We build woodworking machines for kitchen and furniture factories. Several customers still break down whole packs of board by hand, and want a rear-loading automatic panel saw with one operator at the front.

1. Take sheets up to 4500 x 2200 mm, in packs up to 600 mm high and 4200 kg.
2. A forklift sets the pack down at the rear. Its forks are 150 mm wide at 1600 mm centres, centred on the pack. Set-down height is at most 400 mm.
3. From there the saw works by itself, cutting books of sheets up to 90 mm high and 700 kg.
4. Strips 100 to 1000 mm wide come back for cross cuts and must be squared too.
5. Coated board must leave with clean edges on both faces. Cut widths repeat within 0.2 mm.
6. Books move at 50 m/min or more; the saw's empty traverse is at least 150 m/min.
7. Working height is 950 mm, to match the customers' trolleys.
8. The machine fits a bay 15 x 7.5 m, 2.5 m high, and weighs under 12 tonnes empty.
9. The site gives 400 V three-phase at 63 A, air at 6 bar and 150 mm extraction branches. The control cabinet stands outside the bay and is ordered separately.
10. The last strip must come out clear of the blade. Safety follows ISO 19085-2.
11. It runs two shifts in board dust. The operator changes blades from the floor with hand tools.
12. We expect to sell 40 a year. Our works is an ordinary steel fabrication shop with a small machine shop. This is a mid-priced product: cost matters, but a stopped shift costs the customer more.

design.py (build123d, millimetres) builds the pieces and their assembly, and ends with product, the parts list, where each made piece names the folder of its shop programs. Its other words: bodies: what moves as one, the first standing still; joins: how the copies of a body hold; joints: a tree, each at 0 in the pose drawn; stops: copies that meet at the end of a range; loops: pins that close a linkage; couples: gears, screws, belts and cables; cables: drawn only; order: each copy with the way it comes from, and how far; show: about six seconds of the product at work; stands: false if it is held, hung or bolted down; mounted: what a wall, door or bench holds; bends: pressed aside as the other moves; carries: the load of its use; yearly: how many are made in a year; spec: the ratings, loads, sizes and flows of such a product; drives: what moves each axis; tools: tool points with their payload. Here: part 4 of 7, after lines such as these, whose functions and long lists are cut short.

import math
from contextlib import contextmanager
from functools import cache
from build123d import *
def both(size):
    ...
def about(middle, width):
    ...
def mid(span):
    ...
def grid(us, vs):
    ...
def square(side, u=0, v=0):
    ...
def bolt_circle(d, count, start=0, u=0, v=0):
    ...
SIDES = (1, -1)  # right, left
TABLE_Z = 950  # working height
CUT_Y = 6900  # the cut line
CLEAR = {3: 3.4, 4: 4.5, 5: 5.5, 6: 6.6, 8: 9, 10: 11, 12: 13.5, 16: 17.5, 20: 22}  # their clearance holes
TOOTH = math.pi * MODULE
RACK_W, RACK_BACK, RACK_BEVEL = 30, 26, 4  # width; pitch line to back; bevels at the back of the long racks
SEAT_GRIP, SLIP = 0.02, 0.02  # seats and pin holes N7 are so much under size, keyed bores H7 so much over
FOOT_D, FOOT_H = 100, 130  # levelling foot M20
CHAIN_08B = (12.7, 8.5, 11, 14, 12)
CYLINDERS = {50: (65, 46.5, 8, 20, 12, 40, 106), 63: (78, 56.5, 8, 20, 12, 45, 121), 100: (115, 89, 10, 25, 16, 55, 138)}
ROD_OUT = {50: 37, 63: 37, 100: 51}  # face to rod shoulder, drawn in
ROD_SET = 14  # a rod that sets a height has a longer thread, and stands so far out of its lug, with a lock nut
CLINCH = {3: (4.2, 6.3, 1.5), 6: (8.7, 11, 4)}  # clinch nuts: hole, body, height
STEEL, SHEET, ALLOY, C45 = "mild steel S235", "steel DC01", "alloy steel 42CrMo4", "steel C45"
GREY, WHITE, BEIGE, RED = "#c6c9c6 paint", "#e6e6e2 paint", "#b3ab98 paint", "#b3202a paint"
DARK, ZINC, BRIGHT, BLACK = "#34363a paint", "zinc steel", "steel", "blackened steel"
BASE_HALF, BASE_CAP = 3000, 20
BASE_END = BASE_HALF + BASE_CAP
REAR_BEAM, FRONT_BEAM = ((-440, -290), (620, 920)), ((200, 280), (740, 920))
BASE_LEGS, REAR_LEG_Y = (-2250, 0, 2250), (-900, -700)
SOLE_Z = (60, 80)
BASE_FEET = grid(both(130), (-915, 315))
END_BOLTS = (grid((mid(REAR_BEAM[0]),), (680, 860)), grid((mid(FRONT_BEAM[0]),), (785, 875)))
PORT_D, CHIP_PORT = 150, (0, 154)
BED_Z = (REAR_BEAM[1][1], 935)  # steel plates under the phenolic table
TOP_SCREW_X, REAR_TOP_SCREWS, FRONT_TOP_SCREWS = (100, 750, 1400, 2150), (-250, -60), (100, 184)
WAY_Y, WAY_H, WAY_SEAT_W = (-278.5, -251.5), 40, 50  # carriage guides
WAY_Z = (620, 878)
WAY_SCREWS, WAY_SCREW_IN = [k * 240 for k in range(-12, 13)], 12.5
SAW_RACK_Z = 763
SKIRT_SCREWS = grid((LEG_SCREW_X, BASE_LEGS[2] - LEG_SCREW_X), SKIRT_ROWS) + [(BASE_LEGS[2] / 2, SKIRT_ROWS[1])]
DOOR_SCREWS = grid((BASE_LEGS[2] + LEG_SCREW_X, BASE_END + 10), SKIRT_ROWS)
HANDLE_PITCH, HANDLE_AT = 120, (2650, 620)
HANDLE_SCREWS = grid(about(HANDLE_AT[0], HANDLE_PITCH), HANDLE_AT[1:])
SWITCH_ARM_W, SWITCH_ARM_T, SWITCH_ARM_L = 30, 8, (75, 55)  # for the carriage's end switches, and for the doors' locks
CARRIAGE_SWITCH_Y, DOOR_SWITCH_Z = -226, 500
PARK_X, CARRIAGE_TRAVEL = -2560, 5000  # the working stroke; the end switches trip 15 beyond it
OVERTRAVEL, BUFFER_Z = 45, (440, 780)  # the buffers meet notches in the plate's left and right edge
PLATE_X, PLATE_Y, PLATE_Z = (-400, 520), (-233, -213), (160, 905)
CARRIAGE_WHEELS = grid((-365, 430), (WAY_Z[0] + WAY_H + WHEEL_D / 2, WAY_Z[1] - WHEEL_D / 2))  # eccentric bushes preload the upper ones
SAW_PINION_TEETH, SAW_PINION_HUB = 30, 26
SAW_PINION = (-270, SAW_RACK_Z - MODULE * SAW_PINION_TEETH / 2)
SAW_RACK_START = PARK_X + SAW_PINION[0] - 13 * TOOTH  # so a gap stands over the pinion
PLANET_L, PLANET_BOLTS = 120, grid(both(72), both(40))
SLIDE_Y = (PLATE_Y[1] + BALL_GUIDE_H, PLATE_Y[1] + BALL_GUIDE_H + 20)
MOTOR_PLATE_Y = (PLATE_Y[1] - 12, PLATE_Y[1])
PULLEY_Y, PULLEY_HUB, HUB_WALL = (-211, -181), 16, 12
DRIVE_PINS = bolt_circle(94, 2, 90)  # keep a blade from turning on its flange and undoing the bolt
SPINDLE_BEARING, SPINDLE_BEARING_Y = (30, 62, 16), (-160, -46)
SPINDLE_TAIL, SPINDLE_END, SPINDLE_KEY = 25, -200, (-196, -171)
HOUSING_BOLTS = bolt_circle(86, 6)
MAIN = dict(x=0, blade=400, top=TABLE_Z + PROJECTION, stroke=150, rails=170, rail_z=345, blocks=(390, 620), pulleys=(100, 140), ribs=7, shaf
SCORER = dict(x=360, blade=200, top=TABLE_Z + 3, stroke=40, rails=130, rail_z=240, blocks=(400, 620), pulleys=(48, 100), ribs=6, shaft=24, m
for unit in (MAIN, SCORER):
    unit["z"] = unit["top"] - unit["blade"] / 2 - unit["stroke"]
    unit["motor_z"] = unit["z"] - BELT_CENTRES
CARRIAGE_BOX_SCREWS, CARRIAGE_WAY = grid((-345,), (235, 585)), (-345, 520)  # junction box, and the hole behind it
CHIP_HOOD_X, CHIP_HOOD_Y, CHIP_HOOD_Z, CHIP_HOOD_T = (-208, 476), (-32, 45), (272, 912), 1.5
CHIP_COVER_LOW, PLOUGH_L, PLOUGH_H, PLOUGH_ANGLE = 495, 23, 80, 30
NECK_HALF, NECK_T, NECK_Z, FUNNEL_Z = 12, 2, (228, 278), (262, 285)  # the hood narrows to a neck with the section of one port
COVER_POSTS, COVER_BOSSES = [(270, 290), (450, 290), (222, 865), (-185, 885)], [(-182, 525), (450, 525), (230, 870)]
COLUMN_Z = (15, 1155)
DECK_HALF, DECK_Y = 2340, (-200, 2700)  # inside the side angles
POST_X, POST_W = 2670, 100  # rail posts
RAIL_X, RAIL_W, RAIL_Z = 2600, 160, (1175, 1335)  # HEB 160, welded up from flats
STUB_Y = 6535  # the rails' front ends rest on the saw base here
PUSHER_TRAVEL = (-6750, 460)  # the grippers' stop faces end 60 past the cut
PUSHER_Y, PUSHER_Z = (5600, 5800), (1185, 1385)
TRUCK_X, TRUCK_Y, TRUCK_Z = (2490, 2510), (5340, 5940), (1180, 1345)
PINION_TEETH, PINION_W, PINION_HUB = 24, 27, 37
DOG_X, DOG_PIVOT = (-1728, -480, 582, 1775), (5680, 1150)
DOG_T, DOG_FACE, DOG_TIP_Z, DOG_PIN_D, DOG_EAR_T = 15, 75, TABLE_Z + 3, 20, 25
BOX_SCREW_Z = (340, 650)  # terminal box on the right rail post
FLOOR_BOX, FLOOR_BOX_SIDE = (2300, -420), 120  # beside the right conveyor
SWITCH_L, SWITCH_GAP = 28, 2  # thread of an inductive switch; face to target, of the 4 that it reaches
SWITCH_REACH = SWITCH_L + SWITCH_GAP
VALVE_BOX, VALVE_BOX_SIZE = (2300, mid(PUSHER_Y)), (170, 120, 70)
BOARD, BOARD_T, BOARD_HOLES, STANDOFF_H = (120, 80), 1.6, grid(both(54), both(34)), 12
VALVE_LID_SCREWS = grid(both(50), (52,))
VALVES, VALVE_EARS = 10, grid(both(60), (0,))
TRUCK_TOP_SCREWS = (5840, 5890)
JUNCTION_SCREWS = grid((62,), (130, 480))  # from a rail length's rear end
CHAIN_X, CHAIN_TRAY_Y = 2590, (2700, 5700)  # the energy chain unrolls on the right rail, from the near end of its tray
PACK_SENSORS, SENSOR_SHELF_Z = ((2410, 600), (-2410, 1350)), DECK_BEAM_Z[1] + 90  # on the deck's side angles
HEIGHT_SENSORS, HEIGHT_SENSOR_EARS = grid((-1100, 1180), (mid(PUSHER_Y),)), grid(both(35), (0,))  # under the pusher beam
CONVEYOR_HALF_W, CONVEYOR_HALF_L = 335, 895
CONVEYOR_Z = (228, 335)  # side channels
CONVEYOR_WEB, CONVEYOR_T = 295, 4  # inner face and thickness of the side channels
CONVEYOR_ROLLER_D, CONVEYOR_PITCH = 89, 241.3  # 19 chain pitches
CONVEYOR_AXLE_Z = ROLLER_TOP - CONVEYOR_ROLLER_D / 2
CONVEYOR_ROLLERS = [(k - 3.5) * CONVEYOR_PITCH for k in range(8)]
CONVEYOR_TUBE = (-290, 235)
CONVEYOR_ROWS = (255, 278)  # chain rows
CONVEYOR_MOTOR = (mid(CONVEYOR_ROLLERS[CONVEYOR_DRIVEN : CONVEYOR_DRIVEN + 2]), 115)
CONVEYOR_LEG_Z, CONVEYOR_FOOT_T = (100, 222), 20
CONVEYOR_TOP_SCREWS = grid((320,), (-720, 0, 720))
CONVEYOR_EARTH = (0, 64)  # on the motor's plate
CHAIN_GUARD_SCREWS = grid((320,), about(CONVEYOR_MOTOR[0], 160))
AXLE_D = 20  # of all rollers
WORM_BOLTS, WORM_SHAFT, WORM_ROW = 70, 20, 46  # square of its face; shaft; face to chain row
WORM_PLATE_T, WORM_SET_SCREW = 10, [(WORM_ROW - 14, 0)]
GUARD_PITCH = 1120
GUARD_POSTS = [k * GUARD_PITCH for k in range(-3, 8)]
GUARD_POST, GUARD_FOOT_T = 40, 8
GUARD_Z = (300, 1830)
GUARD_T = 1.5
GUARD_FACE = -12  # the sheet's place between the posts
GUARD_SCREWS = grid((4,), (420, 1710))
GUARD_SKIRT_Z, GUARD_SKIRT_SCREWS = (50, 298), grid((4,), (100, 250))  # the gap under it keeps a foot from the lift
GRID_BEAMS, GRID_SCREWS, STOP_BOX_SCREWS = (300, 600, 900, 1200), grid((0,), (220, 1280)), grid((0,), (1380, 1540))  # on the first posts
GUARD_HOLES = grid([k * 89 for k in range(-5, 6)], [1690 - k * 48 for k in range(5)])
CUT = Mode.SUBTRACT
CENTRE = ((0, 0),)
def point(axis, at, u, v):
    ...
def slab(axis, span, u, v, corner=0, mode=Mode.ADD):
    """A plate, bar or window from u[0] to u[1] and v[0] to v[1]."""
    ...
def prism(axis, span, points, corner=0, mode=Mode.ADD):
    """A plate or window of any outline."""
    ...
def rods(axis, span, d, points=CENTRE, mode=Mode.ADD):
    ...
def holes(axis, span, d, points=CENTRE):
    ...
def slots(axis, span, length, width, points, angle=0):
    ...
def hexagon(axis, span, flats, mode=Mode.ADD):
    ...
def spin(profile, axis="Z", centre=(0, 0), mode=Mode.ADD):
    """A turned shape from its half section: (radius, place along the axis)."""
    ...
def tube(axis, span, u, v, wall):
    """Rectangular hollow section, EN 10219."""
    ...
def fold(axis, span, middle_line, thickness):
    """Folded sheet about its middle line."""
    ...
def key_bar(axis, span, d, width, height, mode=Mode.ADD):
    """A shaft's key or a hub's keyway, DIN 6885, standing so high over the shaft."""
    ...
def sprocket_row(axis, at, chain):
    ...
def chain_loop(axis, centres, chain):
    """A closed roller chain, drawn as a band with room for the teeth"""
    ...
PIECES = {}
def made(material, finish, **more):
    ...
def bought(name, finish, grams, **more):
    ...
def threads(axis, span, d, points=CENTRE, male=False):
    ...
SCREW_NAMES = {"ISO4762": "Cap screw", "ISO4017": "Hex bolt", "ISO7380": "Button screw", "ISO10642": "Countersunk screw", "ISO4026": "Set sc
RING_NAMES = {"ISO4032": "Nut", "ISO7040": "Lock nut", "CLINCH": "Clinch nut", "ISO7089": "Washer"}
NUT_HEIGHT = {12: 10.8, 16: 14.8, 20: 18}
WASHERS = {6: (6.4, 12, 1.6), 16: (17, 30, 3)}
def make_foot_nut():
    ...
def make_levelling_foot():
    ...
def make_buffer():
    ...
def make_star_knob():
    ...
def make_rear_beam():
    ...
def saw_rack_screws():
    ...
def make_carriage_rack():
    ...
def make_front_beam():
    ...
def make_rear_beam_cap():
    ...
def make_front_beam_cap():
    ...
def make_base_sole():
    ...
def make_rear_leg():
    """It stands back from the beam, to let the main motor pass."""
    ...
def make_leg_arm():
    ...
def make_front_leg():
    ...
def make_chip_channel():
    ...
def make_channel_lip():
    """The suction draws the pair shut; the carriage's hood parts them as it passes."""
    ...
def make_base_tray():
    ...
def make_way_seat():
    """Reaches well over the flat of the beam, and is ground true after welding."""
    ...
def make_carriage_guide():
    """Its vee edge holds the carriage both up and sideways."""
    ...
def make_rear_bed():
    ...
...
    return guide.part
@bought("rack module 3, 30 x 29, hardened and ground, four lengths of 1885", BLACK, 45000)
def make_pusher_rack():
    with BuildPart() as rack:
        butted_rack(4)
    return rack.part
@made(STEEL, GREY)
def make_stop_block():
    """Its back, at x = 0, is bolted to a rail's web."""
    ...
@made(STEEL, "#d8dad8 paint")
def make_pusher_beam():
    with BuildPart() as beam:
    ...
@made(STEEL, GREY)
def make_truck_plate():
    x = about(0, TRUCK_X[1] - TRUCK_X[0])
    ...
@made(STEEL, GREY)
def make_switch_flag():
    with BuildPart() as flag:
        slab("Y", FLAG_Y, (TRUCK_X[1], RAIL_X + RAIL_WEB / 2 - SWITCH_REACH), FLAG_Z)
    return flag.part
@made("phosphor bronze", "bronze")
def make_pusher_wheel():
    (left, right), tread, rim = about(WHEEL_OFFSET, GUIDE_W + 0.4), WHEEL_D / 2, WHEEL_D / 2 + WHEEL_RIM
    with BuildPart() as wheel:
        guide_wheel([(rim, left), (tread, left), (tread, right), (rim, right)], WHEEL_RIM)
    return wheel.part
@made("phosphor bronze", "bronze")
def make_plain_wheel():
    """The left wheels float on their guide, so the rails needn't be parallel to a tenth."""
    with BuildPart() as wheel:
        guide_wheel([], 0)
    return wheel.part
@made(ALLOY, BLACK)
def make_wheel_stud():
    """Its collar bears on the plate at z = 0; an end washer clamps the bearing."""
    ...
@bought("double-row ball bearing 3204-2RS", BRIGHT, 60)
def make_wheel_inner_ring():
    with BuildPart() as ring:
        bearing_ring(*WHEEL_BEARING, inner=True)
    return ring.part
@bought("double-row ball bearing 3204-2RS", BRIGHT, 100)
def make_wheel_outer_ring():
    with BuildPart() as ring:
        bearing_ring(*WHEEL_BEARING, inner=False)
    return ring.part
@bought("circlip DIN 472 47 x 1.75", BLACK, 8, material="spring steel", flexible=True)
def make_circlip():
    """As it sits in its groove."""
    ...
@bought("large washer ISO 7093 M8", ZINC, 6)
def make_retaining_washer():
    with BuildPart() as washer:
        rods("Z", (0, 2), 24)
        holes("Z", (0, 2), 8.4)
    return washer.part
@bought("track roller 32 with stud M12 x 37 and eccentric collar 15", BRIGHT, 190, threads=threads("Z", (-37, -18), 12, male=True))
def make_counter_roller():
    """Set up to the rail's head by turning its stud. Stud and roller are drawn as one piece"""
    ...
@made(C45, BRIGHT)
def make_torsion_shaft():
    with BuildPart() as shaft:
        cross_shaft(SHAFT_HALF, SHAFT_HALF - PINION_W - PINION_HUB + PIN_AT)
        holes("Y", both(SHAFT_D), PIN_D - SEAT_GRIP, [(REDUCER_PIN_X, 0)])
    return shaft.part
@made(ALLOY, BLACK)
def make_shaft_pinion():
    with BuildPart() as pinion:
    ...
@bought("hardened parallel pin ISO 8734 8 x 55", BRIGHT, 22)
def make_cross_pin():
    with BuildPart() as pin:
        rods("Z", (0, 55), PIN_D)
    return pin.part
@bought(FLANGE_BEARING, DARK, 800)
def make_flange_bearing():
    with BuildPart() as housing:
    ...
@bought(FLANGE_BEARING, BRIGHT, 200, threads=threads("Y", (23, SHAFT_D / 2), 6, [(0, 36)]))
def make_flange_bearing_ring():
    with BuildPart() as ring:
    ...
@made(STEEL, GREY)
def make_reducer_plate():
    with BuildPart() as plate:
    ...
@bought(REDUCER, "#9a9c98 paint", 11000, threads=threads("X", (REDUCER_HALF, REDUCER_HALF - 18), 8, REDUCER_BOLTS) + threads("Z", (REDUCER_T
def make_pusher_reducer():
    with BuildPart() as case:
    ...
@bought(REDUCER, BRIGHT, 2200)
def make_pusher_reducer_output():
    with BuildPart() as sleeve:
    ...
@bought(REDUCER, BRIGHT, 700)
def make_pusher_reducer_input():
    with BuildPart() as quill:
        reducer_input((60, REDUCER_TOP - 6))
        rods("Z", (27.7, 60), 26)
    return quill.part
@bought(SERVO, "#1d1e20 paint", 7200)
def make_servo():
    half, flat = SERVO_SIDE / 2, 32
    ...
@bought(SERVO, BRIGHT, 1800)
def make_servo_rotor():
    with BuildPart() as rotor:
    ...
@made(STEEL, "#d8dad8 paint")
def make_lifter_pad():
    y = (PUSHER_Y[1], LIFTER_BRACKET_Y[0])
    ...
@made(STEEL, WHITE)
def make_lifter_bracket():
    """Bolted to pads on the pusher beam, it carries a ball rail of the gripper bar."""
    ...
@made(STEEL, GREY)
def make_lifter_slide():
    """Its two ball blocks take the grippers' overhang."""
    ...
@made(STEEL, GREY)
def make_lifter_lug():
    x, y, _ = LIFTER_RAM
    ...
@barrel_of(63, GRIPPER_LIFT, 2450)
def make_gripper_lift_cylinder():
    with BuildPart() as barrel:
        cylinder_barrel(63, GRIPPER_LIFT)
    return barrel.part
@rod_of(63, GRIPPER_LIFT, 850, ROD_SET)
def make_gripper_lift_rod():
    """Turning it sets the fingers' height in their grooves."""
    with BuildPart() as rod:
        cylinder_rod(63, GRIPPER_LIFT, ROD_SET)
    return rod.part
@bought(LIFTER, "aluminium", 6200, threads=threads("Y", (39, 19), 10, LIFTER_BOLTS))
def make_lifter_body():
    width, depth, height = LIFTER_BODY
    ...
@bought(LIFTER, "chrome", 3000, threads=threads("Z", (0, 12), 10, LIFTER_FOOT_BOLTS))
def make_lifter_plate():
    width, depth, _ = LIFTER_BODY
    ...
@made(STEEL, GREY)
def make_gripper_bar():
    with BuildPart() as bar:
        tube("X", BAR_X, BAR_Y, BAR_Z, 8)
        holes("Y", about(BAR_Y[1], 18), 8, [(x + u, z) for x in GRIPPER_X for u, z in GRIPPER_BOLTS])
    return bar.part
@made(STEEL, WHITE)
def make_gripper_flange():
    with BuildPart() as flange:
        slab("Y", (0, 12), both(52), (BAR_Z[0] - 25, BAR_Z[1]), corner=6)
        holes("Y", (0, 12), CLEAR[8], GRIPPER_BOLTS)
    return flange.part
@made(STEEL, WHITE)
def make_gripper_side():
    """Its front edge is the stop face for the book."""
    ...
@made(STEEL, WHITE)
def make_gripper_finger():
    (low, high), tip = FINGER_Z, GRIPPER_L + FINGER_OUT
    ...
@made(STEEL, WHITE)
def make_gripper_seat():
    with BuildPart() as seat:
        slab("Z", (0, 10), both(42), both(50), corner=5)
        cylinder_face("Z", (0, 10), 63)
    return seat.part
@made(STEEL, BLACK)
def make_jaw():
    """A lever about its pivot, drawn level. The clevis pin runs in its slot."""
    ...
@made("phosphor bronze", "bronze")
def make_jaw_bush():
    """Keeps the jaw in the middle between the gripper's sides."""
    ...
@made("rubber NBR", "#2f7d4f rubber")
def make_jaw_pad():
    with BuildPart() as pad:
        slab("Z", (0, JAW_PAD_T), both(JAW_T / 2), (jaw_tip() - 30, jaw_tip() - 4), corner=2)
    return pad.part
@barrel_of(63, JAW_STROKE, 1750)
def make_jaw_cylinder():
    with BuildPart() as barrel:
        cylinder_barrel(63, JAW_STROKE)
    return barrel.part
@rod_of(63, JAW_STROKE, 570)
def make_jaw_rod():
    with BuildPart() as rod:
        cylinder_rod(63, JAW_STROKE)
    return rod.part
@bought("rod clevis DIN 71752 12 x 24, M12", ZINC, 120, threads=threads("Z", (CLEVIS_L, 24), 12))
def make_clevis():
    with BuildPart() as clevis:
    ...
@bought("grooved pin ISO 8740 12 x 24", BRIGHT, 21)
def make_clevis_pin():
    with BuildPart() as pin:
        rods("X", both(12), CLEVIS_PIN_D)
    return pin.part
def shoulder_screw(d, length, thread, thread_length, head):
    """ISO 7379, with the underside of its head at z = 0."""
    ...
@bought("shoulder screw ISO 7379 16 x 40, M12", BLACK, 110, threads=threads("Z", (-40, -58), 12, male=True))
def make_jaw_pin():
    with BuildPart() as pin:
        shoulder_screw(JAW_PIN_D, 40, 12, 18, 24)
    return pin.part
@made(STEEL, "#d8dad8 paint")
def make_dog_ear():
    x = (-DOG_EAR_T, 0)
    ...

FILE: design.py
@made(STEEL, ZINC)
def make_dog():
    """Pushes a book off the pack with its heel against the beam; on the way back it swings up and trails over the pack."""
    x, heel, tip = (0.5, 0.5 + DOG_T), PUSHER_Z[0] - DOG_PIVOT[1], DOG_TIP_Z - DOG_PIVOT[1]
    outline = [(-64, heel), (-25, heel), (15, 25), (30, 0), (DOG_FACE, -90), (DOG_FACE, tip), (DOG_FACE - 25, tip), (-30, -20), (-64, 5)]
    with BuildPart() as dog:
        prism("X", x, outline, corner=3)
        holes("X", x, DOG_PIN_D)
    return dog.part


@bought("shoulder screw ISO 7379 20 x 16, M16", BLACK, 140, threads=threads("Z", (-16, -38), 16, male=True))
def make_dog_pin():
    with BuildPart() as pin:
        shoulder_screw(DOG_PIN_D, DOG_T + 1, 16, 22, 30)
    return pin.part


# ---- Electrics and air ----
def inductive_switch(length=SWITCH_L):
    rods("Z", (-length, 0), 12)
    hexagon("Z", (0, 4), 17)
    rods("Z", (4, 25), 11)


@bought("inductive switch M12, 24 V, range 4", "brass", 30, threads=threads("Z", (-SWITCH_L, 0), 12, male=True))
def make_end_switch():
    with BuildPart() as switch:
        inductive_switch()
    return switch.part


@bought("guard lock, holding magnet 500 N with a two-channel switch, 24 V, stud M12", "#d9b013 plastic", 350, threads=threads("Z", (-SWITCH_ARM_T, 6), 12, male=True))
def make_door_switch():
    """Keeps a blade door shut until both blades stand still."""
    with BuildPart() as lock:
        rods("Z", (-SWITCH_REACH, -SWITCH_ARM_T), 50)
        rods("Z", (-SWITCH_ARM_T, 6), 12)
    return lock.part


@bought("inductive switch M12, short, 24 V, range 4", "brass", 22, threads=threads("Z", (-20, 0), 12, male=True))
def make_screw_monitor():
    """Counts the teeth of the last screw's sprocket: the lift stops if they fall behind the motor's encoder."""
    with BuildPart() as switch:
        inductive_switch(20)
    return switch.part


@bought("laser distance sensor 24 V, 50 to 300, 0.1 mm", "#2c2d30 plastic", 150)
def make_height_sensor():
    """Measures the top of the pack as the pusher runs back over it; the lift then sets the book's underside to the dogs."""
    with BuildPart() as sensor:
        slab("Z", (0, 4), both(45), both(15), corner=4)
        slab("Z", (4, 50), both(26), both(13), corner=4)
        holes("Z", (48, 50), 14, grid(both(12), (0,)))
        holes("Z", (0, 4), CLEAR[6], HEIGHT_SENSOR_EARS)
    return sensor.part


@bought("safety light grid, four beams at 300, range 20 m, two channels, 24 V", "#d9b013 paint", 1900)
def make_light_grid():
    """Sender or receiver. It looks along -X."""
    with BuildPart() as column:
        slab("Y", (-3, 0), both(15), (GRID_SCREWS[0][1] - 12, GRID_SCREWS[1][1] + 12), corner=4)
        slab("Z", (GRID_BEAMS[0] - 55, GRID_BEAMS[-1] + 55), both(22), (-43, -3), corner=5)
        holes("X", (-22, -20), 24, grid((-23,), GRID_BEAMS))
        holes("Y", (-3, 0), CLEAR[5], GRID_SCREWS)
    return column.part


@bought("emergency stop and reset buttons in a box, two channels, 24 V", "#d9b013 plastic", 400)
def make_stop_box():
    (_, low), (_, high) = STOP_BOX_SCREWS
    with BuildPart() as box:
        slab("Y", (-3, 0), both(15), (low - 12, high + 12), corner=4)
        slab("Y", (-60, -3), both(36), (low + 15, high - 15), corner=6)
        rods("Y", (-90, -60), 40, [(0, high - 50)])
        rods("Y", (-68, -60), 22, [(0, low + 45)])
        holes("Y", (-3, 0), CLEAR[5], STOP_BOX_SCREWS)
    return box.part


@bought("ring terminal M6, up to 16 mm2", "tin", 6)
def make_earth_lug():
    with BuildPart() as lug:
        rods("Z", (0, 2), 14)
        slab("Z", (0, 2), both(4), (-14, 0))
        rods("Y", (-28, -12), 8, [(0, 4)])
        holes("Z", (0, 2), 6.4)
    return lug.part


@bought("terminal box 200 x 230 x 120 with terminals and entry frame, 400 V 63 A", "#dfe2e8 paint", 4500)
def make_terminal_box():
    with BuildPart() as box:
        slab("X", (-3, 0), both(20), (BOX_SCREW_Z[0] - 12, BOX_SCREW_Z[1] + 12), corner=4)
        slab("Y", both(60), (-203, -3), about(mid(BOX_SCREW_Z), 230), corner=8)
        slab("Z", (mid(BOX_SCREW_Z) - 140, mid(BOX_SCREW_Z) - 115), (-196, -10), both(24), corner=6)  # entry frame, with a split grommet for each lead
        rods("Y", (60, 80), 46, grid((-103,), about(mid(BOX_SCREW_Z), 100)))  # glands
        holes("X", (-3, 0), CLEAR[6], grid((0,), BOX_SCREW_Z))
    return box.part


@bought("junction box 400 x 80 x 90 with glands", "#76806c paint", 1800)
def make_junction_box():
    (x, rear), (_, front) = JUNCTION_SCREWS
    with BuildPart() as box:
        slab("Z", (0, 3), about(x, 30), (rear - 12, front + 12), corner=4)
        slab("Z", (3, 90), about(x, 80), (rear + 15, front - 15), corner=8)
        holes("Z", (0, 3), CLEAR[6], JUNCTION_SCREWS)
    return box.part


@bought("junction box 120 x 120 x 70 with glands and three motor breakers", "#76806c paint", 700)
def make_floor_box():
    """Shares the conveyors' cable out to their three motors."""
    half = FLOOR_BOX_SIDE / 2
    with BuildPart() as box:
        slab("Z", (0, 3), both(15), both(half + 25), corner=4)
        slab("Z", (0, 70), both(half), both(half), corner=8)
        holes("Z", (0, 3), CLEAR[8], grid((0,), both(half + 14)))  # floor anchors
    return box.part


@bought("through-beam photocell 24 V", "black plastic", 300)
def make_light_barrier():
    """Looks across under the rails, and stops a pack that is too high for the grippers."""
    with BuildPart() as barrier:
        slab("Z", (0, 3), both(56), both(82), corner=6)
        slab("Z", (3, 45), both(25), both(40), corner=5)
        holes("Z", (0, 3), CLEAR[6], grid((0,), both(70)))
    return barrier.part


@made(STEEL, GREY)
def make_sensor_shelf():
    with BuildPart() as shelf:
        slab("Z", (0, 6), both(PACK_SENSORS[0][0] - DECK_HALF), both(140), corner=10)
        holes("Z", (0, 6), 6, grid((0,), both(110)))
    return shelf.part


@bought("reflex photocell 24 V in a swivel housing", "#7f8488 paint", 1500)
def make_pack_sensor():
    """Stops the rollers when a pack is in place. It looks along -X."""
    with BuildPart() as sensor:
        slab("Z", (0, 5), both(40), both(122), corner=8)
        slab("X", (-25, 50), both(85), (5, 60), corner=8)
        rods("X", (-45, 45), 64, [(45, 72)])
        holes("X", (-45, -40), 44, [(45, 72)])
        holes("Z", (0, 5), CLEAR[6], grid((0,), both(110)))
    return sensor.part

@bought("valve terminal, ten 5/2 valves 24 V 1 W", "#2c2d30 plastic", 900)
def make_valve_terminal():
    with BuildPart() as valves:
        slab("Z", (0, 5), both(70), both(25), corner=4)
        slab("Z", (5, 22), both(50), both(45))
        for k in range(VALVES):
            slab("Z", (22, 45), about(10 * k - 45, 9), both(42))
        holes("Z", (0, 5), CLEAR[6], VALVE_EARS)
    return valves.part


@bought("air filter and regulator G1/4 with pressure switch and a proportional valve for the beam, 6 bar", "#4f6f9a plastic", 1100)
def make_air_unit():
    with BuildPart() as unit:
        slab("Z", (0, 5), both(70), both(25), corner=4)
        slab("Z", (5, 65), both(45), both(28), corner=5)
        rods("Y", (-130, 80), 44, [(0, 38)])
        holes("Z", (0, 5), CLEAR[6], VALVE_EARS)
    return unit.part


@made(SHEET, GREY)
def make_valve_box():
    (half_x, half_y), height, corner = (size / 2 - 0.75 for size in VALVE_BOX_SIZE[:2]), VALVE_BOX_SIZE[2], 5
    with BuildPart() as box:
        fold("Y", both(half_y - corner), [(-half_x, height), (-half_x, 0.75), (half_x, 0.75), (half_x, height)], 1.5)
        fold("X", both(half_x - corner), [(-half_y, height), (-half_y, 0.75), (half_y, 0.75), (half_y, height)], 1.5)
        holes("Z", (0, 2), CLEAR[4], BOARD_HOLES)
        holes("X", both(half_x + 2), 20.5, [(0, height / 2)])  # glands
        holes("Y", both(half_y + 2), CLINCH[3][0], VALVE_LID_SCREWS)
    return box.part


@made(SHEET, GREY)
def make_valve_box_lid():
    y, z = VALVE_BOX_SIZE[1] / 2 + 0.75, VALVE_BOX_SIZE[2] + 3.25
    with BuildPart() as lid:
        fold("X", both(VALVE_BOX_SIZE[0] / 2), [(-y, z - 32), (-y, z), (y, z), (y, z - 32)], 1.5)
        holes("Y", both(y + 2), CLEAR[3], VALVE_LID_SCREWS)
    return lid.part


def gland_thread(span, male):
    return [{"male": male, "d": 20, "pitch": 1.5, "from": (0, 0, span[0]), "to": (0, 0, span[1])}]


@bought("cable gland M20 x 1.5 for cable 10", "#8d9094 plastic", 10, threads=gland_thread((-9, 0), True))
def make_gland():
    with BuildPart() as gland:
        spin([(5.1, -9), (10, -9), (10, 18), (7, 24), (5.1, 24)])
        hexagon("Z", (0, 15), 24)
        holes("Z", (0, 15), 10.2)
    return gland.part


@bought("gland lock nut M20 x 1.5", "#8d9094 plastic", 2, threads=gland_thread((0, 6), False))
def make_gland_nut():
    with BuildPart() as nut:
        hexagon("Z", (0, 6), 26)
        holes("Z", (0, 6), 20)
    return nut.part


@bought("hexagon standoff M4 x 12, male and female", "brass", 4, threads=threads("Z", (-8, 0), 4, male=True) + threads("Z", (STANDOFF_H, STANDOFF_H - 8), 4))
def make_standoff():
    with BuildPart() as standoff:
        rods("Z", (-8, 0), 4)
        hexagon("Z", (0, STANDOFF_H), 7)
        holes("Z", (STANDOFF_H - 8, STANDOFF_H), 4)
    return standoff.part


@made("FR4", "green")
def make_valve_board():
    """Fans the controller's 24 V signals out to the pusher's valves, each with a lamp and a free-wheel diode."""
    with BuildPart() as board:
        slab("Z", (0, BOARD_T), both(BOARD[0] / 2), both(BOARD[1] / 2))
        holes("Z", (0, BOARD_T), 4.3, BOARD_HOLES)
    return board.part


@bought("magnetic measuring strip 10 x 1.5, self-adhesive", "#3a3a3c plastic", 450)
def make_magnetic_strip():
    with BuildPart() as strip:
        slab("Y", (TRUCK_TOP_SCREWS[0] + PUSHER_TRAVEL[0] - 50, TRUCK_TOP_SCREWS[1] + PUSHER_TRAVEL[1] + 50), both(5), (0, 1.5))
    return strip.part


@bought("reading head for magnetic strip, 24 V, 0.01 mm", "#2c2d30 plastic", 120)
def make_reading_head():
    span, gap = about(mid(TRUCK_TOP_SCREWS), 70), RAIL_Z[1] + 2.5 - TRUCK_Z[1]
    with BuildPart() as head:
        prism("Y", span, [(10, 0), (10, 6), (-12, 6), (-12, 30), (-40, 30), (-40, gap), (-20, gap), (-20, 0)])
        holes("Z", (0, 6), CLEAR[6], grid((0,), TRUCK_TOP_SCREWS))
    return head.part


@made(STEEL, GREY)
def make_chain_arm():
    """Carries the moving end of the energy chain."""
    reach = CHAIN_X + 45 - mid(TRUCK_X)
    with BuildPart() as arm:
        fold("Y", about(mid(TRUCK_TOP_SCREWS), 90), [(-12, 2), (32, 2), (32, 120), (reach, 120)], 4)
        holes("Z", (0, 4), CLEAR[6], grid((0,), TRUCK_TOP_SCREWS))
    return arm.part


@made(STEEL, WHITE)
def make_chain_tray():
    z = RAIL_Z[1] + 1.5
    with BuildPart() as tray:
        fold("Y", CHAIN_TRAY_Y, [(CHAIN_X - 42, z + 70), (CHAIN_X - 42, z), (CHAIN_X + 42, z), (CHAIN_X + 42, z + 70)], 3)
        slab("X", about(CHAIN_X + 42, 4), (2800, 3150), (z + 12, z + 60), corner=10, mode=CUT)  # the leads come in here
    return tray.part


# ---- Conveyors ----
@made(STEEL, GREY)
def make_conveyor_side():
    web, (low, high) = CONVEYOR_WEB + CONVEYOR_T / 2, CONVEYOR_Z
    low, high = low + CONVEYOR_T / 2, high - CONVEYOR_T / 2
    with BuildPart() as side:
        fold("Y", both(CONVEYOR_HALF_L), [(CONVEYOR_HALF_W, low), (web, low), (web, high), (CONVEYOR_HALF_W, high)], CONVEYOR_T)
        holes("X", about(web, 10), CLEAR[10], grid(CONVEYOR_ROLLERS, (CONVEYOR_AXLE_Z,)))
        holes("Z", about(high, 10), CLINCH[6][0], CONVEYOR_TOP_SCREWS)
        holes("Z", about(low, 10), CLINCH[6][0], CHAIN_GUARD_SCREWS)
    return side.part


@made(SHEET, DARK)
def make_chain_guard():
    """Keeps hands from the drive chain under a conveyor"""
    (y, z), top, wall = CONVEYOR_MOTOR, CONVEYOR_Z[0] - 1, CONVEYOR_WEB + 3
    with BuildPart() as guard:
        fold("Y", about(y, 250), [(CONVEYOR_HALF_W, top), (wall, top), (wall, z - 50), (CONVEYOR_ROWS[1] - 28, z - 50)], 2)
        slab("X", (wall - 5, CONVEYOR_HALF_W), about(y, 66), (top - 42, top + 10), corner=2, mode=CUT)  # for the motor's bearer
        holes("Z", about(top, 4), CLEAR[6], CHAIN_GUARD_SCREWS)
    return guard.part


@made(STEEL, GREY)
def make_conveyor_cross_tube():
    with BuildPart() as cross:
        tube("X", both(CONVEYOR_HALF_W), both(20), (0, 60), 3)
    return cross.part


@made(STEEL, GREY)
def make_conveyor_motor_plate():
    with BuildPart() as plate:
        slab("X", (0, WORM_PLATE_T), both(60), (-60, CONVEYOR_Z[0] - 40 - CONVEYOR_MOTOR[1]), corner=4)
        worm_face(0, 0)
        holes("X", (0, WORM_PLATE_T), 6, [CONVEYOR_EARTH])
    return plate.part


@made(STEEL, GREY)
def make_conveyor_leg():
    with BuildPart() as leg:
        tube("Z", CONVEYOR_LEG_Z, both(30), both(30), 4)
    return leg.part


@made(STEEL, GREY)
def make_conveyor_leg_plate():
    with BuildPart() as plate:
        slab("Z", (CONVEYOR_LEG_Z[1], CONVEYOR_Z[0]), both(45), both(80), corner=6)
        holes("Z", (CONVEYOR_LEG_Z[1], CONVEYOR_Z[0]), 8, [(0, 0)])  # vent
    return plate.part


@made(STEEL, GREY)
def make_conveyor_foot_plate():
    with BuildPart() as plate:
        slab("Z", (-CONVEYOR_FOOT_T, 0), both(30), both(30), corner=8)
        holes("Z", (-CONVEYOR_FOOT_T, 0), 20)
    return plate.part


@made(SHEET, WHITE)
def make_conveyor_top():
    """Fills the gaps between the rollers and covers the chains."""
    z, end, window = CONVEYOR_Z[1] + 1, CONVEYOR_HALF_L + 5, (CONVEYOR_TUBE[0] - 3, CONVEYOR_TUBE[1] + 3)
    with BuildPart() as top:
        fold("X", both(CONVEYOR_HALF_W), [(-end, z - 45), (-end, z), (end, z), (end, z - 45)], 2)
        for y in CONVEYOR_ROLLERS:
            slab("Z", about(z, 4), window, about(y, 66), corner=2, mode=CUT)
        for side in SIDES:
            slab("Z", (z - 50, z + 2), window, (side * CONVEYOR_ROLLERS[-1], side * (end + 5)), mode=CUT)
            slab("Z", (z - 50, z + 2), (-CONVEYOR_HALF_W, window[1]), (side * (CONVEYOR_HALF_L - 5), side * (end + 5)), mode=CUT)
        holes("Z", about(z, 4), CLEAR[6], [(side * x, y) for x, y in CONVEYOR_TOP_SCREWS for side in SIDES])
    return top.part


def roller_shell(d, span, rows):
    """A tube on sealed bearings with a double sprocket at one end."""
    rods("X", span, d)
    rods("X", (min(*span, *rows), max(*span, *rows)), 34)
    for row in rows:
        sprocket_row("X", row, CHAIN_08B)
    holes("X", (min(*span, *rows) - 10, max(*span, *rows) + 10), AXLE_D + 0.1)
    holes("X", (span[0] + 25, span[1] - 25), d - 6)


CONVEYOR_ROLLER = "conveyor roller 89 x 590, sealed bearings, double sprocket 08B"


@bought(CONVEYOR_ROLLER, "#70747a steel", 4300)
def make_conveyor_roller():
    with BuildPart() as roller:
        roller_shell(CONVEYOR_ROLLER_D, CONVEYOR_TUBE, CONVEYOR_ROWS)
    return roller.part


@bought(CONVEYOR_ROLLER, BRIGHT, 1400, threads=[t for s in SIDES for t in threads("X", (s * CONVEYOR_WEB, s * (CONVEYOR_WEB - 22)), 10)])
def make_conveyor_axle():
    with BuildPart() as axle:
        rods("X", both(CONVEYOR_WEB), AXLE_D)
        for side in SIDES:
            holes("X", about(side * CONVEYOR_WEB, 44), 10)
    return axle.part


@bought("roller chain 08B, 50 links", BLACK, 440)
def make_conveyor_chain():
    with BuildPart() as chain:
        chain_loop("X", grid(about(0, CONVEYOR_PITCH), (0,)), CHAIN_08B)
    return chain.part


@bought("roller chain 08B, 66 links", BLACK, 580)
def make_conveyor_drive_chain():
    with BuildPart() as chain:
        chain_loop("X", [(0, CONVEYOR_MOTOR[1] - CONVEYOR_AXLE_Z), (CONVEYOR_PITCH / 2, 0), (-CONVEYOR_PITCH / 2, 0)], CHAIN_08B)
    return chain.part


WORM_MOTOR = "worm geared motor 400 V 0.37 kW 40:1, 35 rpm, 70 N m"


def worm_face(y, z):
    holes("X", (0, WORM_PLATE_T), 40, [(y, z)])
    holes("X", (0, WORM_PLATE_T), CLEAR[8], square(WORM_BOLTS, y, z))


@bought(WORM_MOTOR, DARK, 9500, threads=threads("X", (0, -16), 8, square(WORM_BOLTS)))
def make_roller_gearmotor():
    with BuildPart() as case:
        slab("X", (-120, 0), both(55), both(55), corner=14)
        spin([(0, 55), (45, 55), (45, 75), (62, 80), (62, 255), (50, 280), (0, 280)], "Y", (-66, 0))
        slab("X", (-160, -120), (110, 190), both(38), corner=6)  # terminal box
        holes("X", (-80, 0), WORM_SHAFT + 0.1)
        holes("X", (-16, 0), 8, square(WORM_BOLTS))
    return case.part


@bought(WORM_MOTOR, BRIGHT, 400)
def make_roller_gearmotor_shaft():
    with BuildPart() as shaft:
        rods("X", (-79.5, WORM_ROW + 8), WORM_SHAFT)
        key_bar("X", (WORM_ROW - 20, WORM_ROW + 8), WORM_SHAFT, 6, 2.5)
    return shaft.part


@bought("sprocket 08B, 12 teeth, bore 20 with keyway and set screw M6", BRIGHT, 220, threads=threads("Z", (17, WORM_SHAFT / 2), 6, WORM_SET_SCREW))
def make_roller_sprocket():
    with BuildPart() as sprocket:
        rods("X", (WORM_ROW - 20, WORM_ROW), 34)
        sprocket_row("X", WORM_ROW, CHAIN_08B)
        holes("X", (0, WORM_ROW + 10), WORM_SHAFT + SLIP)
        holes("Z", (0, 17), 6, WORM_SET_SCREW)
        key_bar("X", (0, WORM_ROW + 10), WORM_SHAFT, 6, 2.8, CUT)
    return sprocket.part


# ---- Guard fences ----
@made(STEEL, GREY)
def make_guard_post():
    half = GUARD_POST / 2
    with BuildPart() as post:
        tube("Z", (GUARD_FOOT_T, GUARD_Z[1]), both(half), both(half), 5)
        holes("Y", both(half), 5, GUARD_SCREWS + GUARD_SKIRT_SCREWS)
        holes("Y", both(half), 5, GRID_SCREWS + STOP_BOX_SCREWS)
    return post.part


@made(STEEL, GREY)
def make_guard_foot():
    with BuildPart() as foot:
        slab("Z", (0, GUARD_FOOT_T), both(70), both(60), corner=6)
        holes("Z", (0, GUARD_FOOT_T), CLEAR[12], grid(both(48), (0,)))  # floor anchors
    return foot.part


def guard_tray(z, points):
    """A tray between two posts, whose rims point away from the machine."""
    face, rim, half = GUARD_FACE, GUARD_POST / 2, (GUARD_PITCH - GUARD_POST - GUARD_T) / 2
    low, high, corner = z[0] + GUARD_T / 2, z[1] - GUARD_T / 2, 5
    fold("Z", (low + corner, high - corner), [(rim, -half), (face, -half), (face, half), (rim, half)], GUARD_T)
    fold("Y", both(half - corner), [(rim, low), (face, low), (face, high), (rim, high)], GUARD_T)
    holes("Y", both(half + 2), CLEAR[5], points)


def duct_skirt(side):
    """The hall's duct passes through it to the saw base's chip port."""
    guard_tray(GUARD_SKIRT_Z, GUARD_SKIRT_SCREWS)
    holes("X", about(GUARD_FACE, 4), PORT_D + 10, [(side * (CUT_Y - mid(GUARD_POSTS[-2:])), CHIP_PORT[1])])


@made(SHEET, "#b9bdbd paint")
def make_guard_panel():
    with BuildPart() as panel:
        guard_tray(GUARD_Z, GUARD_SCREWS)
        slots("X", about(GUARD_FACE, 4), 40, 22, GUARD_HOLES)
    return panel.part


@made(SHEET, "#b9bdbd paint")
def make_guard_skirt():
    """Keeps people from crawling under a panel."""
    with BuildPart() as skirt:
        guard_tray(GUARD_SKIRT_Z, GUARD_SKIRT_SCREWS)
    return skirt.part


@made(SHEET, "#b9bdbd paint")
def make_right_duct_skirt():
    with BuildPart() as skirt:
        duct_skirt(1)
    return skirt.part


@made(SHEET, "#b9bdbd paint")
def make_left_duct_skirt():
    with BuildPart() as skirt:
        duct_skirt(-1)
    return skirt.part


# ---- Assembly plan: where each copy stands, what it moves with, what holds it, and the way it comes in ----
PLACES, BODIES, JOINS, ORDER, MOUNTED = {}, {"frame": []}, [], [[]], []
JOINTS, STOPS, LOOPS, COUPLES, DRIVES, CABLES, BENDS = [], [], [], [], [], [], []
WAYS = {"+X": (1, 0, 0), "-X": (-1, 0, 0), "+Y": (0, 1, 0), "-Y": (0, -1, 0), "+Z": (0, 0, 1), "-Z": (0, 0, -1)}
HERE = Location()
TURNED, FLIPPED = Rot(0, 0, 180), Rot(0, 180, 0)
QUARTERS = {(1, 1): HERE, (-1, 1): FLIPPED, (1, -1): Rot(180, 0, 0), (-1, -1): TURNED}  # by the ways that a piece's x and y then point


def outward(side):
    return "+X" if side > 0 else "-X"


def facing(way, *at):
    """A place whose +Z points that way."""
    return Location(Plane(at, x_dir=(0, 0, 1) if way[1] != "Z" else (1, 0, 0), z_dir=WAYS[way]))


def place(piece, places, on="frame"):
    """Enters copies of a piece on a body, and gives their names."""
    piece, places = getattr(piece, "piece", piece), [places] if isinstance(places, Location) else list(places)
    first = len(PLACES.setdefault(piece, []))
    PLACES[piece] += places
    names = [f"{piece}-{first + k + 1}" for k in range(len(places))]
    for k, name in enumerate(names):
        BODIES.setdefault(on if isinstance(on, str) else on[k], []).append(name)
    return names


def copies_of(piece):
    return [f"{piece}-{k + 1}" for k in range(len(PLACES[piece]))]


def step(copies, way="+Z", travel=150, **how):
    ORDER[-1].append({"put": list(copies), **(how or {"from": WAYS.get(way, way), "travel": travel})})


def put(piece, places, way="+Z", travel=150, on="frame", **how):
    copies = place(piece, places, on)
    step(copies, way, travel, **how)
    return copies


@contextmanager
def bench(name, way="+Z", travel=500, **how):
    """What is put inside is built aside, and then brought in as one."""
    ORDER.append([])
    yield
    steps = ORDER.pop()
    ORDER[-1].append({"group": name, "steps": steps})
    step([f"@{name}"], way, travel, **how)


def join(kind, these, those):
    """Joins each of these to each of those."""
    JOINS.extend([a, b, kind] for a in these for b in those)


def weld(these, those):
    join("weld", these, those)  # MAG fillets, stitched on sheet


def weld_on(to, piece, places, way="+Z", travel=150, on="frame"):
    copies = put(piece, places, way, travel, on)
    weld(copies, to)
    return copies

def fasteners(size, way, at, points, frames=(HERE,), on="frame", travel=25, **how):
    """Standard parts that bear at `at` on the side `way`, in each of the frames (which all turn that way alike)."""
    standard, thread = size.split()
    piece, frames = f"{(SCREW_NAMES | RING_NAMES)[standard]} {thread}", [frames] if isinstance(frames, Location) else frames
    PIECES[piece] = {"bought": size, "finish": BLACK if standard == "ISO4762" else ZINC}
    places = [frame * facing(way, *point(way[1], at, *p)) for frame in frames for p in points]
    comes = [round(c, 6) for c in Plane(places[0]).z_dir]
    return put(piece, places, tuple(comes), travel, on, **how)


def screws(size, way, at, points, frames=(HERE,), on="frame", travel=None, washer=False, **how):
    """Screws and piston rods that have no lock nut or lock washer go in with threadlocker, which no join names"""
    d, length = (int(n) for n in size.split("M")[1].split("x"))
    if washer:
        fasteners(f"ISO7089 M{d}", way, at, points, frames, on, 5)
        at += WASHERS[d][2] * sum(WAYS[way])
    return fasteners(size, way, at, points, frames, on, travel or length + 3, **how)


def clinch(sheet, d, way, at, points, frames=(HERE,), on="frame"):
    join("press", fasteners(f"CLINCH M{d}", way, at, points, frames, on, 5), sheet)


def hinge(name, on, at, axis, **more):
    at = tuple(at.position) if isinstance(at, Location) else at
    JOINTS.append({"name": name, "type": "hinge", "on": on, "moves": name, "at": at, "axis": WAYS[axis], **more})


def slide(name, on, at, axis, span, low, high=None):
    """A slide and the pairs of copies that meet at its ends."""
    at = tuple(at.position) if isinstance(at, Location) else at
    JOINTS.append({"name": name, "type": "slide", "on": on, "moves": name, "at": at, "axis": WAYS[axis], "range": span})
    STOPS.extend({"joint": name, "at": end, "between": pair} for end, pair in zip(span, (low, high or low)))


def couple(follows, drive, between, **how):
    COUPLES.append({"follows": follows, "drive": drive, "between": between, **how})


def drive(joint, by, rated, peak, speed, **more):
    DRIVES.append({"joint": joint, "by": by, "rated": rated, "peak": peak, "speed": speed, **more})


def air_drive(joint, by, bore, count=1, speed=200):
    """Rated at 6 bar less friction, peak at 7."""
    area = count * math.pi * bore**2 / 4
    drive(joint, by, round(0.55 * area), round(0.7 * area), speed)


def put_cylinder(barrel, rod, at, on, moves, way="+Z", travel=150, **how):
    unit = place(barrel, at, on) + place(rod, at, moves)
    step(unit, way, travel, **how)
    return unit


def put_rod_nut(ram, on):
    """It is screwed back against the lug."""
    fasteners("ISO4032 M12", "-Z", ROD_OUT[63] + ROD_SET, CENTRE, ram, on, path=[(0, 0, 35)])


def put_feet(points, under, frame=HERE):
    """Levelling feet in tapped plates whose underside is at that height, each with its lock nut."""
    put(make_foot_nut, [frame * Pos(x, y, under - NUT_HEIGHT[20]) for x, y in points], "-Z", 40)
    MOUNTED.extend(put(make_levelling_foot, [frame * Pos(x, y, 0) for x, y in points], "-Z", FOOT_H))  # they only stand on the floor


SAW = Pos(0, CUT_Y, 0)
CARRIAGE = SAW * Pos(PARK_X, 0, 0)


def put_ball_guide(at, blocks, rail_on, blocks_on, way):
    step(place(make_ball_rail, at, rail_on) + place(make_ball_block, [at * Pos(along, 0, 0) for along in blocks], blocks_on), way, 40)


def put_spindle(name, at, slide_body, housing, make_pulley):
    """Spindle and bearings go into the housing from both ends; the pulley's screw clamps the stack."""
    def bearing(y, way):
        rings = place(make_spindle_inner_ring, at * Pos(0, 0, y), name) + place(make_spindle_outer_ring, at * Pos(0, 0, y), slide_body)
        step(rings, way, 60)
        return rings

    front = bearing(SPINDLE_BEARING_Y[1], "+Y")
    spindle = put(make_spindle, at, "+Y", 200, name)
    join("press", put(make_drive_pin, [at * Pos(x, y, -16) for x, y in DRIVE_PINS], "+Y", 30, name), spindle)
    put(make_bearing_spacer, at, "-Y", 170, name)
    put(make_wave_washer, at * Pos(0, 0, SPINDLE_BEARING_Y[0] + SPINDLE_BEARING[2]), "-Y", 70, slide_body)
    rear = bearing(SPINDLE_BEARING_Y[0], "-Y")
    join("press", [front[0], rear[0]], spindle)
    join("press", front[1:], housing)
    put(make_spindle_key, at, travel=10, on=name)
    pulley = put(make_pulley, at, "-Y", 60, name)
    put(make_end_washer, at * Pos(0, 0, SPINDLE_END - 9), "-Y", 15, name)
    screws("ISO10642 M10x25", "-Z", SPINDLE_END - 9, CENTRE, at, name)
    hinge(name, slide_body, at, "+Y")
    return pulley[0]


def put_saw_unit(kind, unit, makes, rpm, torque):
    make_slide, make_plate, make_motor, make_rotor, make_motor_pulley, make_pulley, make_belt, make_barrel, make_rod = makes
    at, on, spindle, rotor = CARRIAGE * Pos(unit["x"], 0, 0), f"{kind} lift", f"{kind} spindle", f"{kind} motor"
    axis, motor_axis = at * facing("+Y", 0, 0, unit["z"]), at * facing("+Y", 0, 0, unit["motor_z"])
    for x in both(unit["rails"]):
        put_ball_guide(at * facing("+Y", x, PLATE_Y[1], unit["rail_z"]), [z - unit["rail_z"] for z in unit["blocks"]], "carriage", on, "+Y")
    screws("ISO4762 M6x30", "-Y", PLATE_Y[0], ball_rail_screws(unit), CARRIAGE, "carriage")
    ram = at * Pos(unit["ram"][0], mid(SLIDE_Y), unit["ram"][1])
    cylinder = put_cylinder(make_barrel, make_rod, ram, "carriage", on, "-Z", 70)
    screws("ISO4762 M8x25", "+Z", 12, square(CYLINDERS[63][1]), ram, "carriage")
    if unit is SCORER:
        put_rod_nut(ram, on)
    with bench(f"{kind} slide", path=[(0, 0, 18), (0, 560, 0)]):
        plate = put(make_slide, at, on=on)
        if unit is MAIN:
            weld_on(plate, make_main_slide_lug, at, "-X", on=on)
        housing = put(make_spindle_housing, axis, "+Y", 20, on)
        screws("ISO10642 M6x30", "-Z", SLIDE_Y[0], HOUSING_BOLTS, axis, on)
        pulley = put_spindle(spindle, axis, on, housing, make_pulley)
        with bench(f"{kind} motor", "-Y", 80):
            put(make_plate, at * Pos(0, 0, unit["motor_z"]), on=on)
            face = motor_axis * Pos(0, 0, MOTOR_PLATE_Y[0])
            motor = place(make_motor, face, on) + place(make_rotor, face, rotor)
            step(motor, "-Y", 70)
            screw, circle = unit["motor_bolts"]
            screws(f"ISO10642 M{screw}x25", "+Z", 12, bolt_circle(circle, 4), face, on)
            driver = put(make_motor_pulley, motor_axis, "+Y", 60, rotor)
            screws("ISO4026 M6x12", "+Y", unit["shaft"] / 2 + HUB_WALL, [(0, PULLEY_Y[1] + PULLEY_HUB / 2)], motor_axis, rotor)
            put(make_motor_spacer, [at * Pos(x, 0, unit["motor_z"]) for x in both(unit["motor_half"] - 13)], "+Y", 30, on)
        put(make_slot_washer, [at * facing("+Y", x, SLIDE_Y[1], z) for x, z in spacer_bolts(unit)], "+Y", 5, on)
        screws("ISO4017 M10x70", "+Y", SLIDE_Y[1] + 4, spacer_bolts(unit), at, on)
        belt = put(make_belt, at * Pos(0, 0, unit["z"]), on=on, in_place="wound")  # slipped over the slackened pulleys
    screws("ISO4762 M6x30", "+Y", SLIDE_Y[1], ball_block_bolts(unit), at, on, washer=True)
    slide(on, "carriage", ram, "+Z", (0, unit["stroke"]), cylinder)
    air_drive(on, cylinder, 63, speed=250)
    hinge(rotor, on, face, "+Y")
    couple(rotor, spindle, [driver[0], pulley], belt=belt[0])
    drive(spindle, motor, torque, 2.5 * torque, 6 * rpm)


def put_blades():
    """The hood goes on over the spindles, then the blades, then the cover."""
    on = "carriage"
    with bench("chip hood", "+Y", 260):
        hood = put(make_chip_hood, CARRIAGE, on=on)
        weld_on(hood, make_cover_post, [CARRIAGE * Pos(x, 0, z) for x, z in COVER_POSTS], "-Y", 30, on)
        weld_on(hood, make_cover_boss, [CARRIAGE * Pos(x, 0, z) for x, z in COVER_BOSSES], "+Y", 90, on)
        for side, make_side, lip in zip(SIDES[::-1], (make_chip_funnel, make_chip_hood_front), copies_of("Channel lip")[::-1]):
            sheet = weld_on(hood, make_side, CARRIAGE, "+Y", 90, on)
            low = weld_on(sheet, make_chip_neck, CARRIAGE * Pos(0, side * (NECK_HALF + NECK_T / 2), 0), "-Z", 60, on)
            for end, x in zip(SIDES, CHIP_HOOD_X[::-1]):
                low += weld_on(hood, make_lip_plough, CARRIAGE * Pos(x, side * NECK_HALF, NECK_Z[0] + PLOUGH_H / 2) * QUARTERS[end, side] * Rot(0, 0, -PLOUGH_ANGLE), outward(end), 30, on)
            BENDS.extend([lip, copy] for copy in low)
    screws("ISO4762 M8x30", "-Y", PLATE_Y[0], COVER_POSTS, CARRIAGE, on)
    for spindle, unit, make_blade in (("main spindle", MAIN, make_main_blade), ("scorer spindle", SCORER, make_scorer_blade)):
        axis = CARRIAGE * facing("+Y", unit["x"], 0, unit["z"])
        for make in (make_blade_shim, make_blade, make_blade_flange):
            put(make, axis, "+Y", 60, spindle)
        put(make_blade_washer, axis * Pos(0, 0, 18), "+Y", 40, spindle)
        screws("ISO4017 M16x40", "+Z", 21.4, CENTRE, axis, spindle)
    put(make_chip_cover, CARRIAGE, "+Y", 80, on)
    put(make_star_knob, [CARRIAGE * facing("+Y", x, CHIP_HOOD_Y[1] + CHIP_HOOD_T, z) for x, z in COVER_BOSSES], "+Y", 15, on)


def put_carriage():
    on, wheels = "carriage", []
    with bench("carriage", "-X", 1100):
        plate = put(make_carriage_plate, CARRIAGE, on=on)
        weld_on(plate, make_ram_bracket, [CARRIAGE * Pos(unit["x"] + unit["ram"][0], mid(SLIDE_Y), unit["ram"][1]) for unit in (MAIN, SCORER)], "+Y", on=on)
        for x, z in CARRIAGE_WHEELS:
            name = f"carriage wheel {len(wheels) + 1}"
            wheels.append((name, put_wheel(name, make_carriage_wheel, CARRIAGE * facing("-Y", x, PLATE_Y[0], z), "-Y", on, eccentric=z > SAW_RACK_Z)))
        main = (make_main_slide, make_main_motor_plate, make_main_motor, make_main_rotor, make_main_motor_pulley, make_main_pulley, make_main_belt, make_main_cylinder, make_main_rod)
        scorer = (make_scorer_slide, make_scorer_motor_plate, make_scorer_motor, make_scorer_rotor, make_scorer_motor_pulley, make_scorer_pulley, make_scorer_belt, make_scorer_cylinder, make_scorer_rod)
        put_saw_unit("main", MAIN, main, 4060, 25)
        put_saw_unit("scorer", SCORER, scorer, 5950, 2.4)
        put_blades()
        (x, z), (u, v) = CARRIAGE_BOX_SCREWS[0], JUNCTION_SCREWS[0]
        put(make_junction_box, CARRIAGE * Pos(x - u, PLATE_Y[0], z - v) * Rot(90, 0, 0), "-Y", 30, on)
        screws("ISO7380 M6x12", "-Y", PLATE_Y[0] - 3, CARRIAGE_BOX_SCREWS, CARRIAGE, on)
    at, turns = CARRIAGE * facing("+Y", SAW_PINION[0], PLATE_Y[1], SAW_PINION[1]), "carriage pinion"
    with bench("carriage drive", path=[(0, 110, 0), (-600, 0, 0)]):
        unit = place(make_carriage_reducer, at, on) + place(make_carriage_reducer_output, at, turns) + place(make_carriage_reducer_input, at, "carriage servo")
        step(unit)
        hub = CARRIAGE * facing("-Y", SAW_PINION[0], REAR_BEAM[0][1] + 2 + PINION_W + SAW_PINION_HUB, SAW_PINION[1])
        pinion = put(make_carriage_pinion, hub, "-Y", 60, turns)
        screws("ISO4026 M6x12", "+Y", 25 / 2 + HUB_WALL, [(0, SAW_PINION_HUB / 2)], hub, turns)
    screws("ISO4762 M8x30", "+Z", 12, PLANET_BOLTS, at, on)
    motor = put_servo("carriage servo", at * Pos(0, 0, PLANET_L), "+Y", on, path=[(0, 52, 0), (-600, 0, 0)])
    hinge(turns, on, at, "+Y")
    couple(turns, on, [pinion[0], "Carriage rack-1"], ratio=-360 / (SAW_PINION_TEETH * TOOTH))
    couple("carriage servo", turns, [unit[2], unit[1]], ratio=5, unit=True)
    for k, (name, wheel) in enumerate(wheels):
        couple(name, on, [wheel, f"Carriage guide-{1 + k % 2}"], friction=True)
    drive(on, motor, 680, 2000, 2830, brake=True)  # 6.4 N m up to 3000 rpm, 5:1, pinion 90
    return plate[0]


def put_base_frame():
    legs = [SAW * Pos(x, 0, 0) for x in BASE_LEGS]
    with bench("saw base"):
        rear = put(make_rear_beam, SAW)
        weld_on(rear, make_way_seat, way_places(), "+Y")
        soles, fronts = [], []
        for at in legs:
            arm = weld_on(rear, make_leg_arm, at, "-Y")
            leg = weld_on(arm, make_rear_leg, at, "-Y")
            soles += weld_on(leg, make_base_sole, at, "-Z")
            fronts += weld_on(soles[-1:], make_front_leg, at)
        front = weld_on(fronts, make_front_beam, SAW)
        for side, under in zip(SIDES, (soles[1:], soles[:2])):
            end = SAW * Pos(side * (BASE_HALF + BASE_CAP / 2), 0, 0)
            weld_on(rear, make_rear_beam_cap, end, outward(side))
            weld_on(front, make_front_beam_cap, end, outward(side))
            for make_trough in (make_chip_channel, make_base_tray):
                weld_on(under, make_trough, SAW * Pos(min(0, side * (BASE_END - 2)), 0, 0))
        for side in SIDES:
            bed = weld_on(rear, make_rear_bed, SAW * sided(side, 0, mid(BED_Z), 0))
            weld_on(front, make_front_bed, SAW * sided(side, 0, mid(BED_Z), 0))
            at = Pos(side * POST_X, STUB_Y, 0) * (HERE if side > 0 else TURNED)
            weld_on(weld_on(bed, make_rail_stub, at), make_post_cap, at * Pos(0, 0, COLUMN_Z[1]))
        for at in legs:
            put_feet(BASE_FEET, SOLE_Z[0], at)


def way_places():
    return [SAW * Pos(0, 0, WAY_Z[0] + WAY_SCREW_IN), SAW * Pos(0, 0, WAY_Z[1] + WAY_H - WAY_SCREW_IN) * FLIPPED]


def base_switch_places(side):
    """The carriage's switch looks up at its plate's lower edge, the door's at the door."""
    under = (side * (BASE_END + 20 - SWITCH_ARM_L[0]), CARRIAGE_SWITCH_Y, PLATE_Z[0] - SWITCH_REACH)
    behind = (side * (BASE_END + 20 - SWITCH_ARM_L[1]), FRONT_BEAM[0][1] - SWITCH_REACH, DOOR_SWITCH_Z)
    return [SAW * Location(Plane(at, x_dir=(-side, 0, 0), z_dir=WAYS[way])) for at, way in ((under, "-Z"), (behind, "-Y"))]


def build_saw():
    put_base_frame()
    put(make_carriage_guide, way_places(), "+Y", 60)
    screws("ISO4762 M8x35", "+Y", WAY_Y[1], grid(WAY_SCREWS, (0,)), way_places())
    put(make_carriage_rack, SAW * Pos(SAW_RACK_START, REAR_BEAM[0][1] + RACK_W / 2, SAW_RACK_Z) * Rot(180, 0, 0), "+Y", 60)
    screws("ISO4762 M8x40", "+Y", REAR_BEAM[0][1] + RACK_W, saw_rack_screws(), SAW)
    join("glue", put(make_channel_lip, [SAW, SAW * TURNED], travel=20), copies_of("Chip channel"))
    plate, buffers = put_carriage(), []
    for side in SIDES:
        way, back = outward(side), outward(-side)
        with bench(f"base end {way}", way, SWITCH_ARM_L[0] + 40):
            end = put(make_base_end_plate, SAW * Pos(side * (BASE_END + 10), 0, 0))
            weld_on(end, make_chip_port, SAW * facing(way, side * (BASE_END + 20), *CHIP_PORT), way)  # the hall's duct, which is left out, goes on here
            buffers += put(make_buffer, SAW * facing(back, side * BASE_END, mid(PLATE_Y), BUFFER_Z[side > 0]), back, 20)
            for (make_arm, make_switch), length, at in zip(((make_switch_arm, make_end_switch), (make_switch_tab, make_door_switch)), SWITCH_ARM_L, base_switch_places(side)):
                weld_on(end, make_arm, at * Pos(20 - length, 0, 0), back)
                put(make_switch, at, "-Z" if make_switch is make_end_switch else "+Y", 40)
        screws("ISO4017 M16x40", way, side * (BASE_END + 20), END_BOLTS[0] + END_BOLTS[1], SAW)
    slide("carriage", "frame", CARRIAGE * Pos(0, mid(WAY_Y), SAW_RACK_Z), "+X", (-OVERTRAVEL, CARRIAGE_TRAVEL + OVERTRAVEL), [plate, buffers[1]], [plate, buffers[0]])
    step([copy for top in (make_right_table_top, make_left_table_top, make_front_table_top, make_left_front_top) for copy in place(top, SAW)])
    tops = grid(TOP_SCREW_X, REAR_TOP_SCREWS + FRONT_TOP_SCREWS)
    screws("ISO10642 M6x25", "+Z", TABLE_Z, tops + mirrored(-1, tops), SAW)
    for side in SIDES:
        at = SAW * Pos(0, FRONT_BEAM[0][1] + 1, 0) * (HERE if side > 0 else TURNED)
        face = FRONT_BEAM[0][1] + 2
        put(make_base_skirt, at, "+Y", 15)
        screws("ISO7380 M6x10", "+Y", face, mirrored(side, SKIRT_SCREWS), SAW)
        with bench(f"blade door {outward(side)}", "+Y", 15):
            put(make_blade_door, at)
            put(make_door_handle, SAW * Pos(side * HANDLE_AT[0], face, HANDLE_AT[1]), "+Y", 15)
            screws("ISO7380 M6x12", "-Y", face - 2, mirrored(side, HANDLE_SCREWS), SAW)
        put(make_star_knob, [SAW * facing("+Y", x, face, z) for x, z in mirrored(side, DOOR_SCREWS)], "+Y", 15)
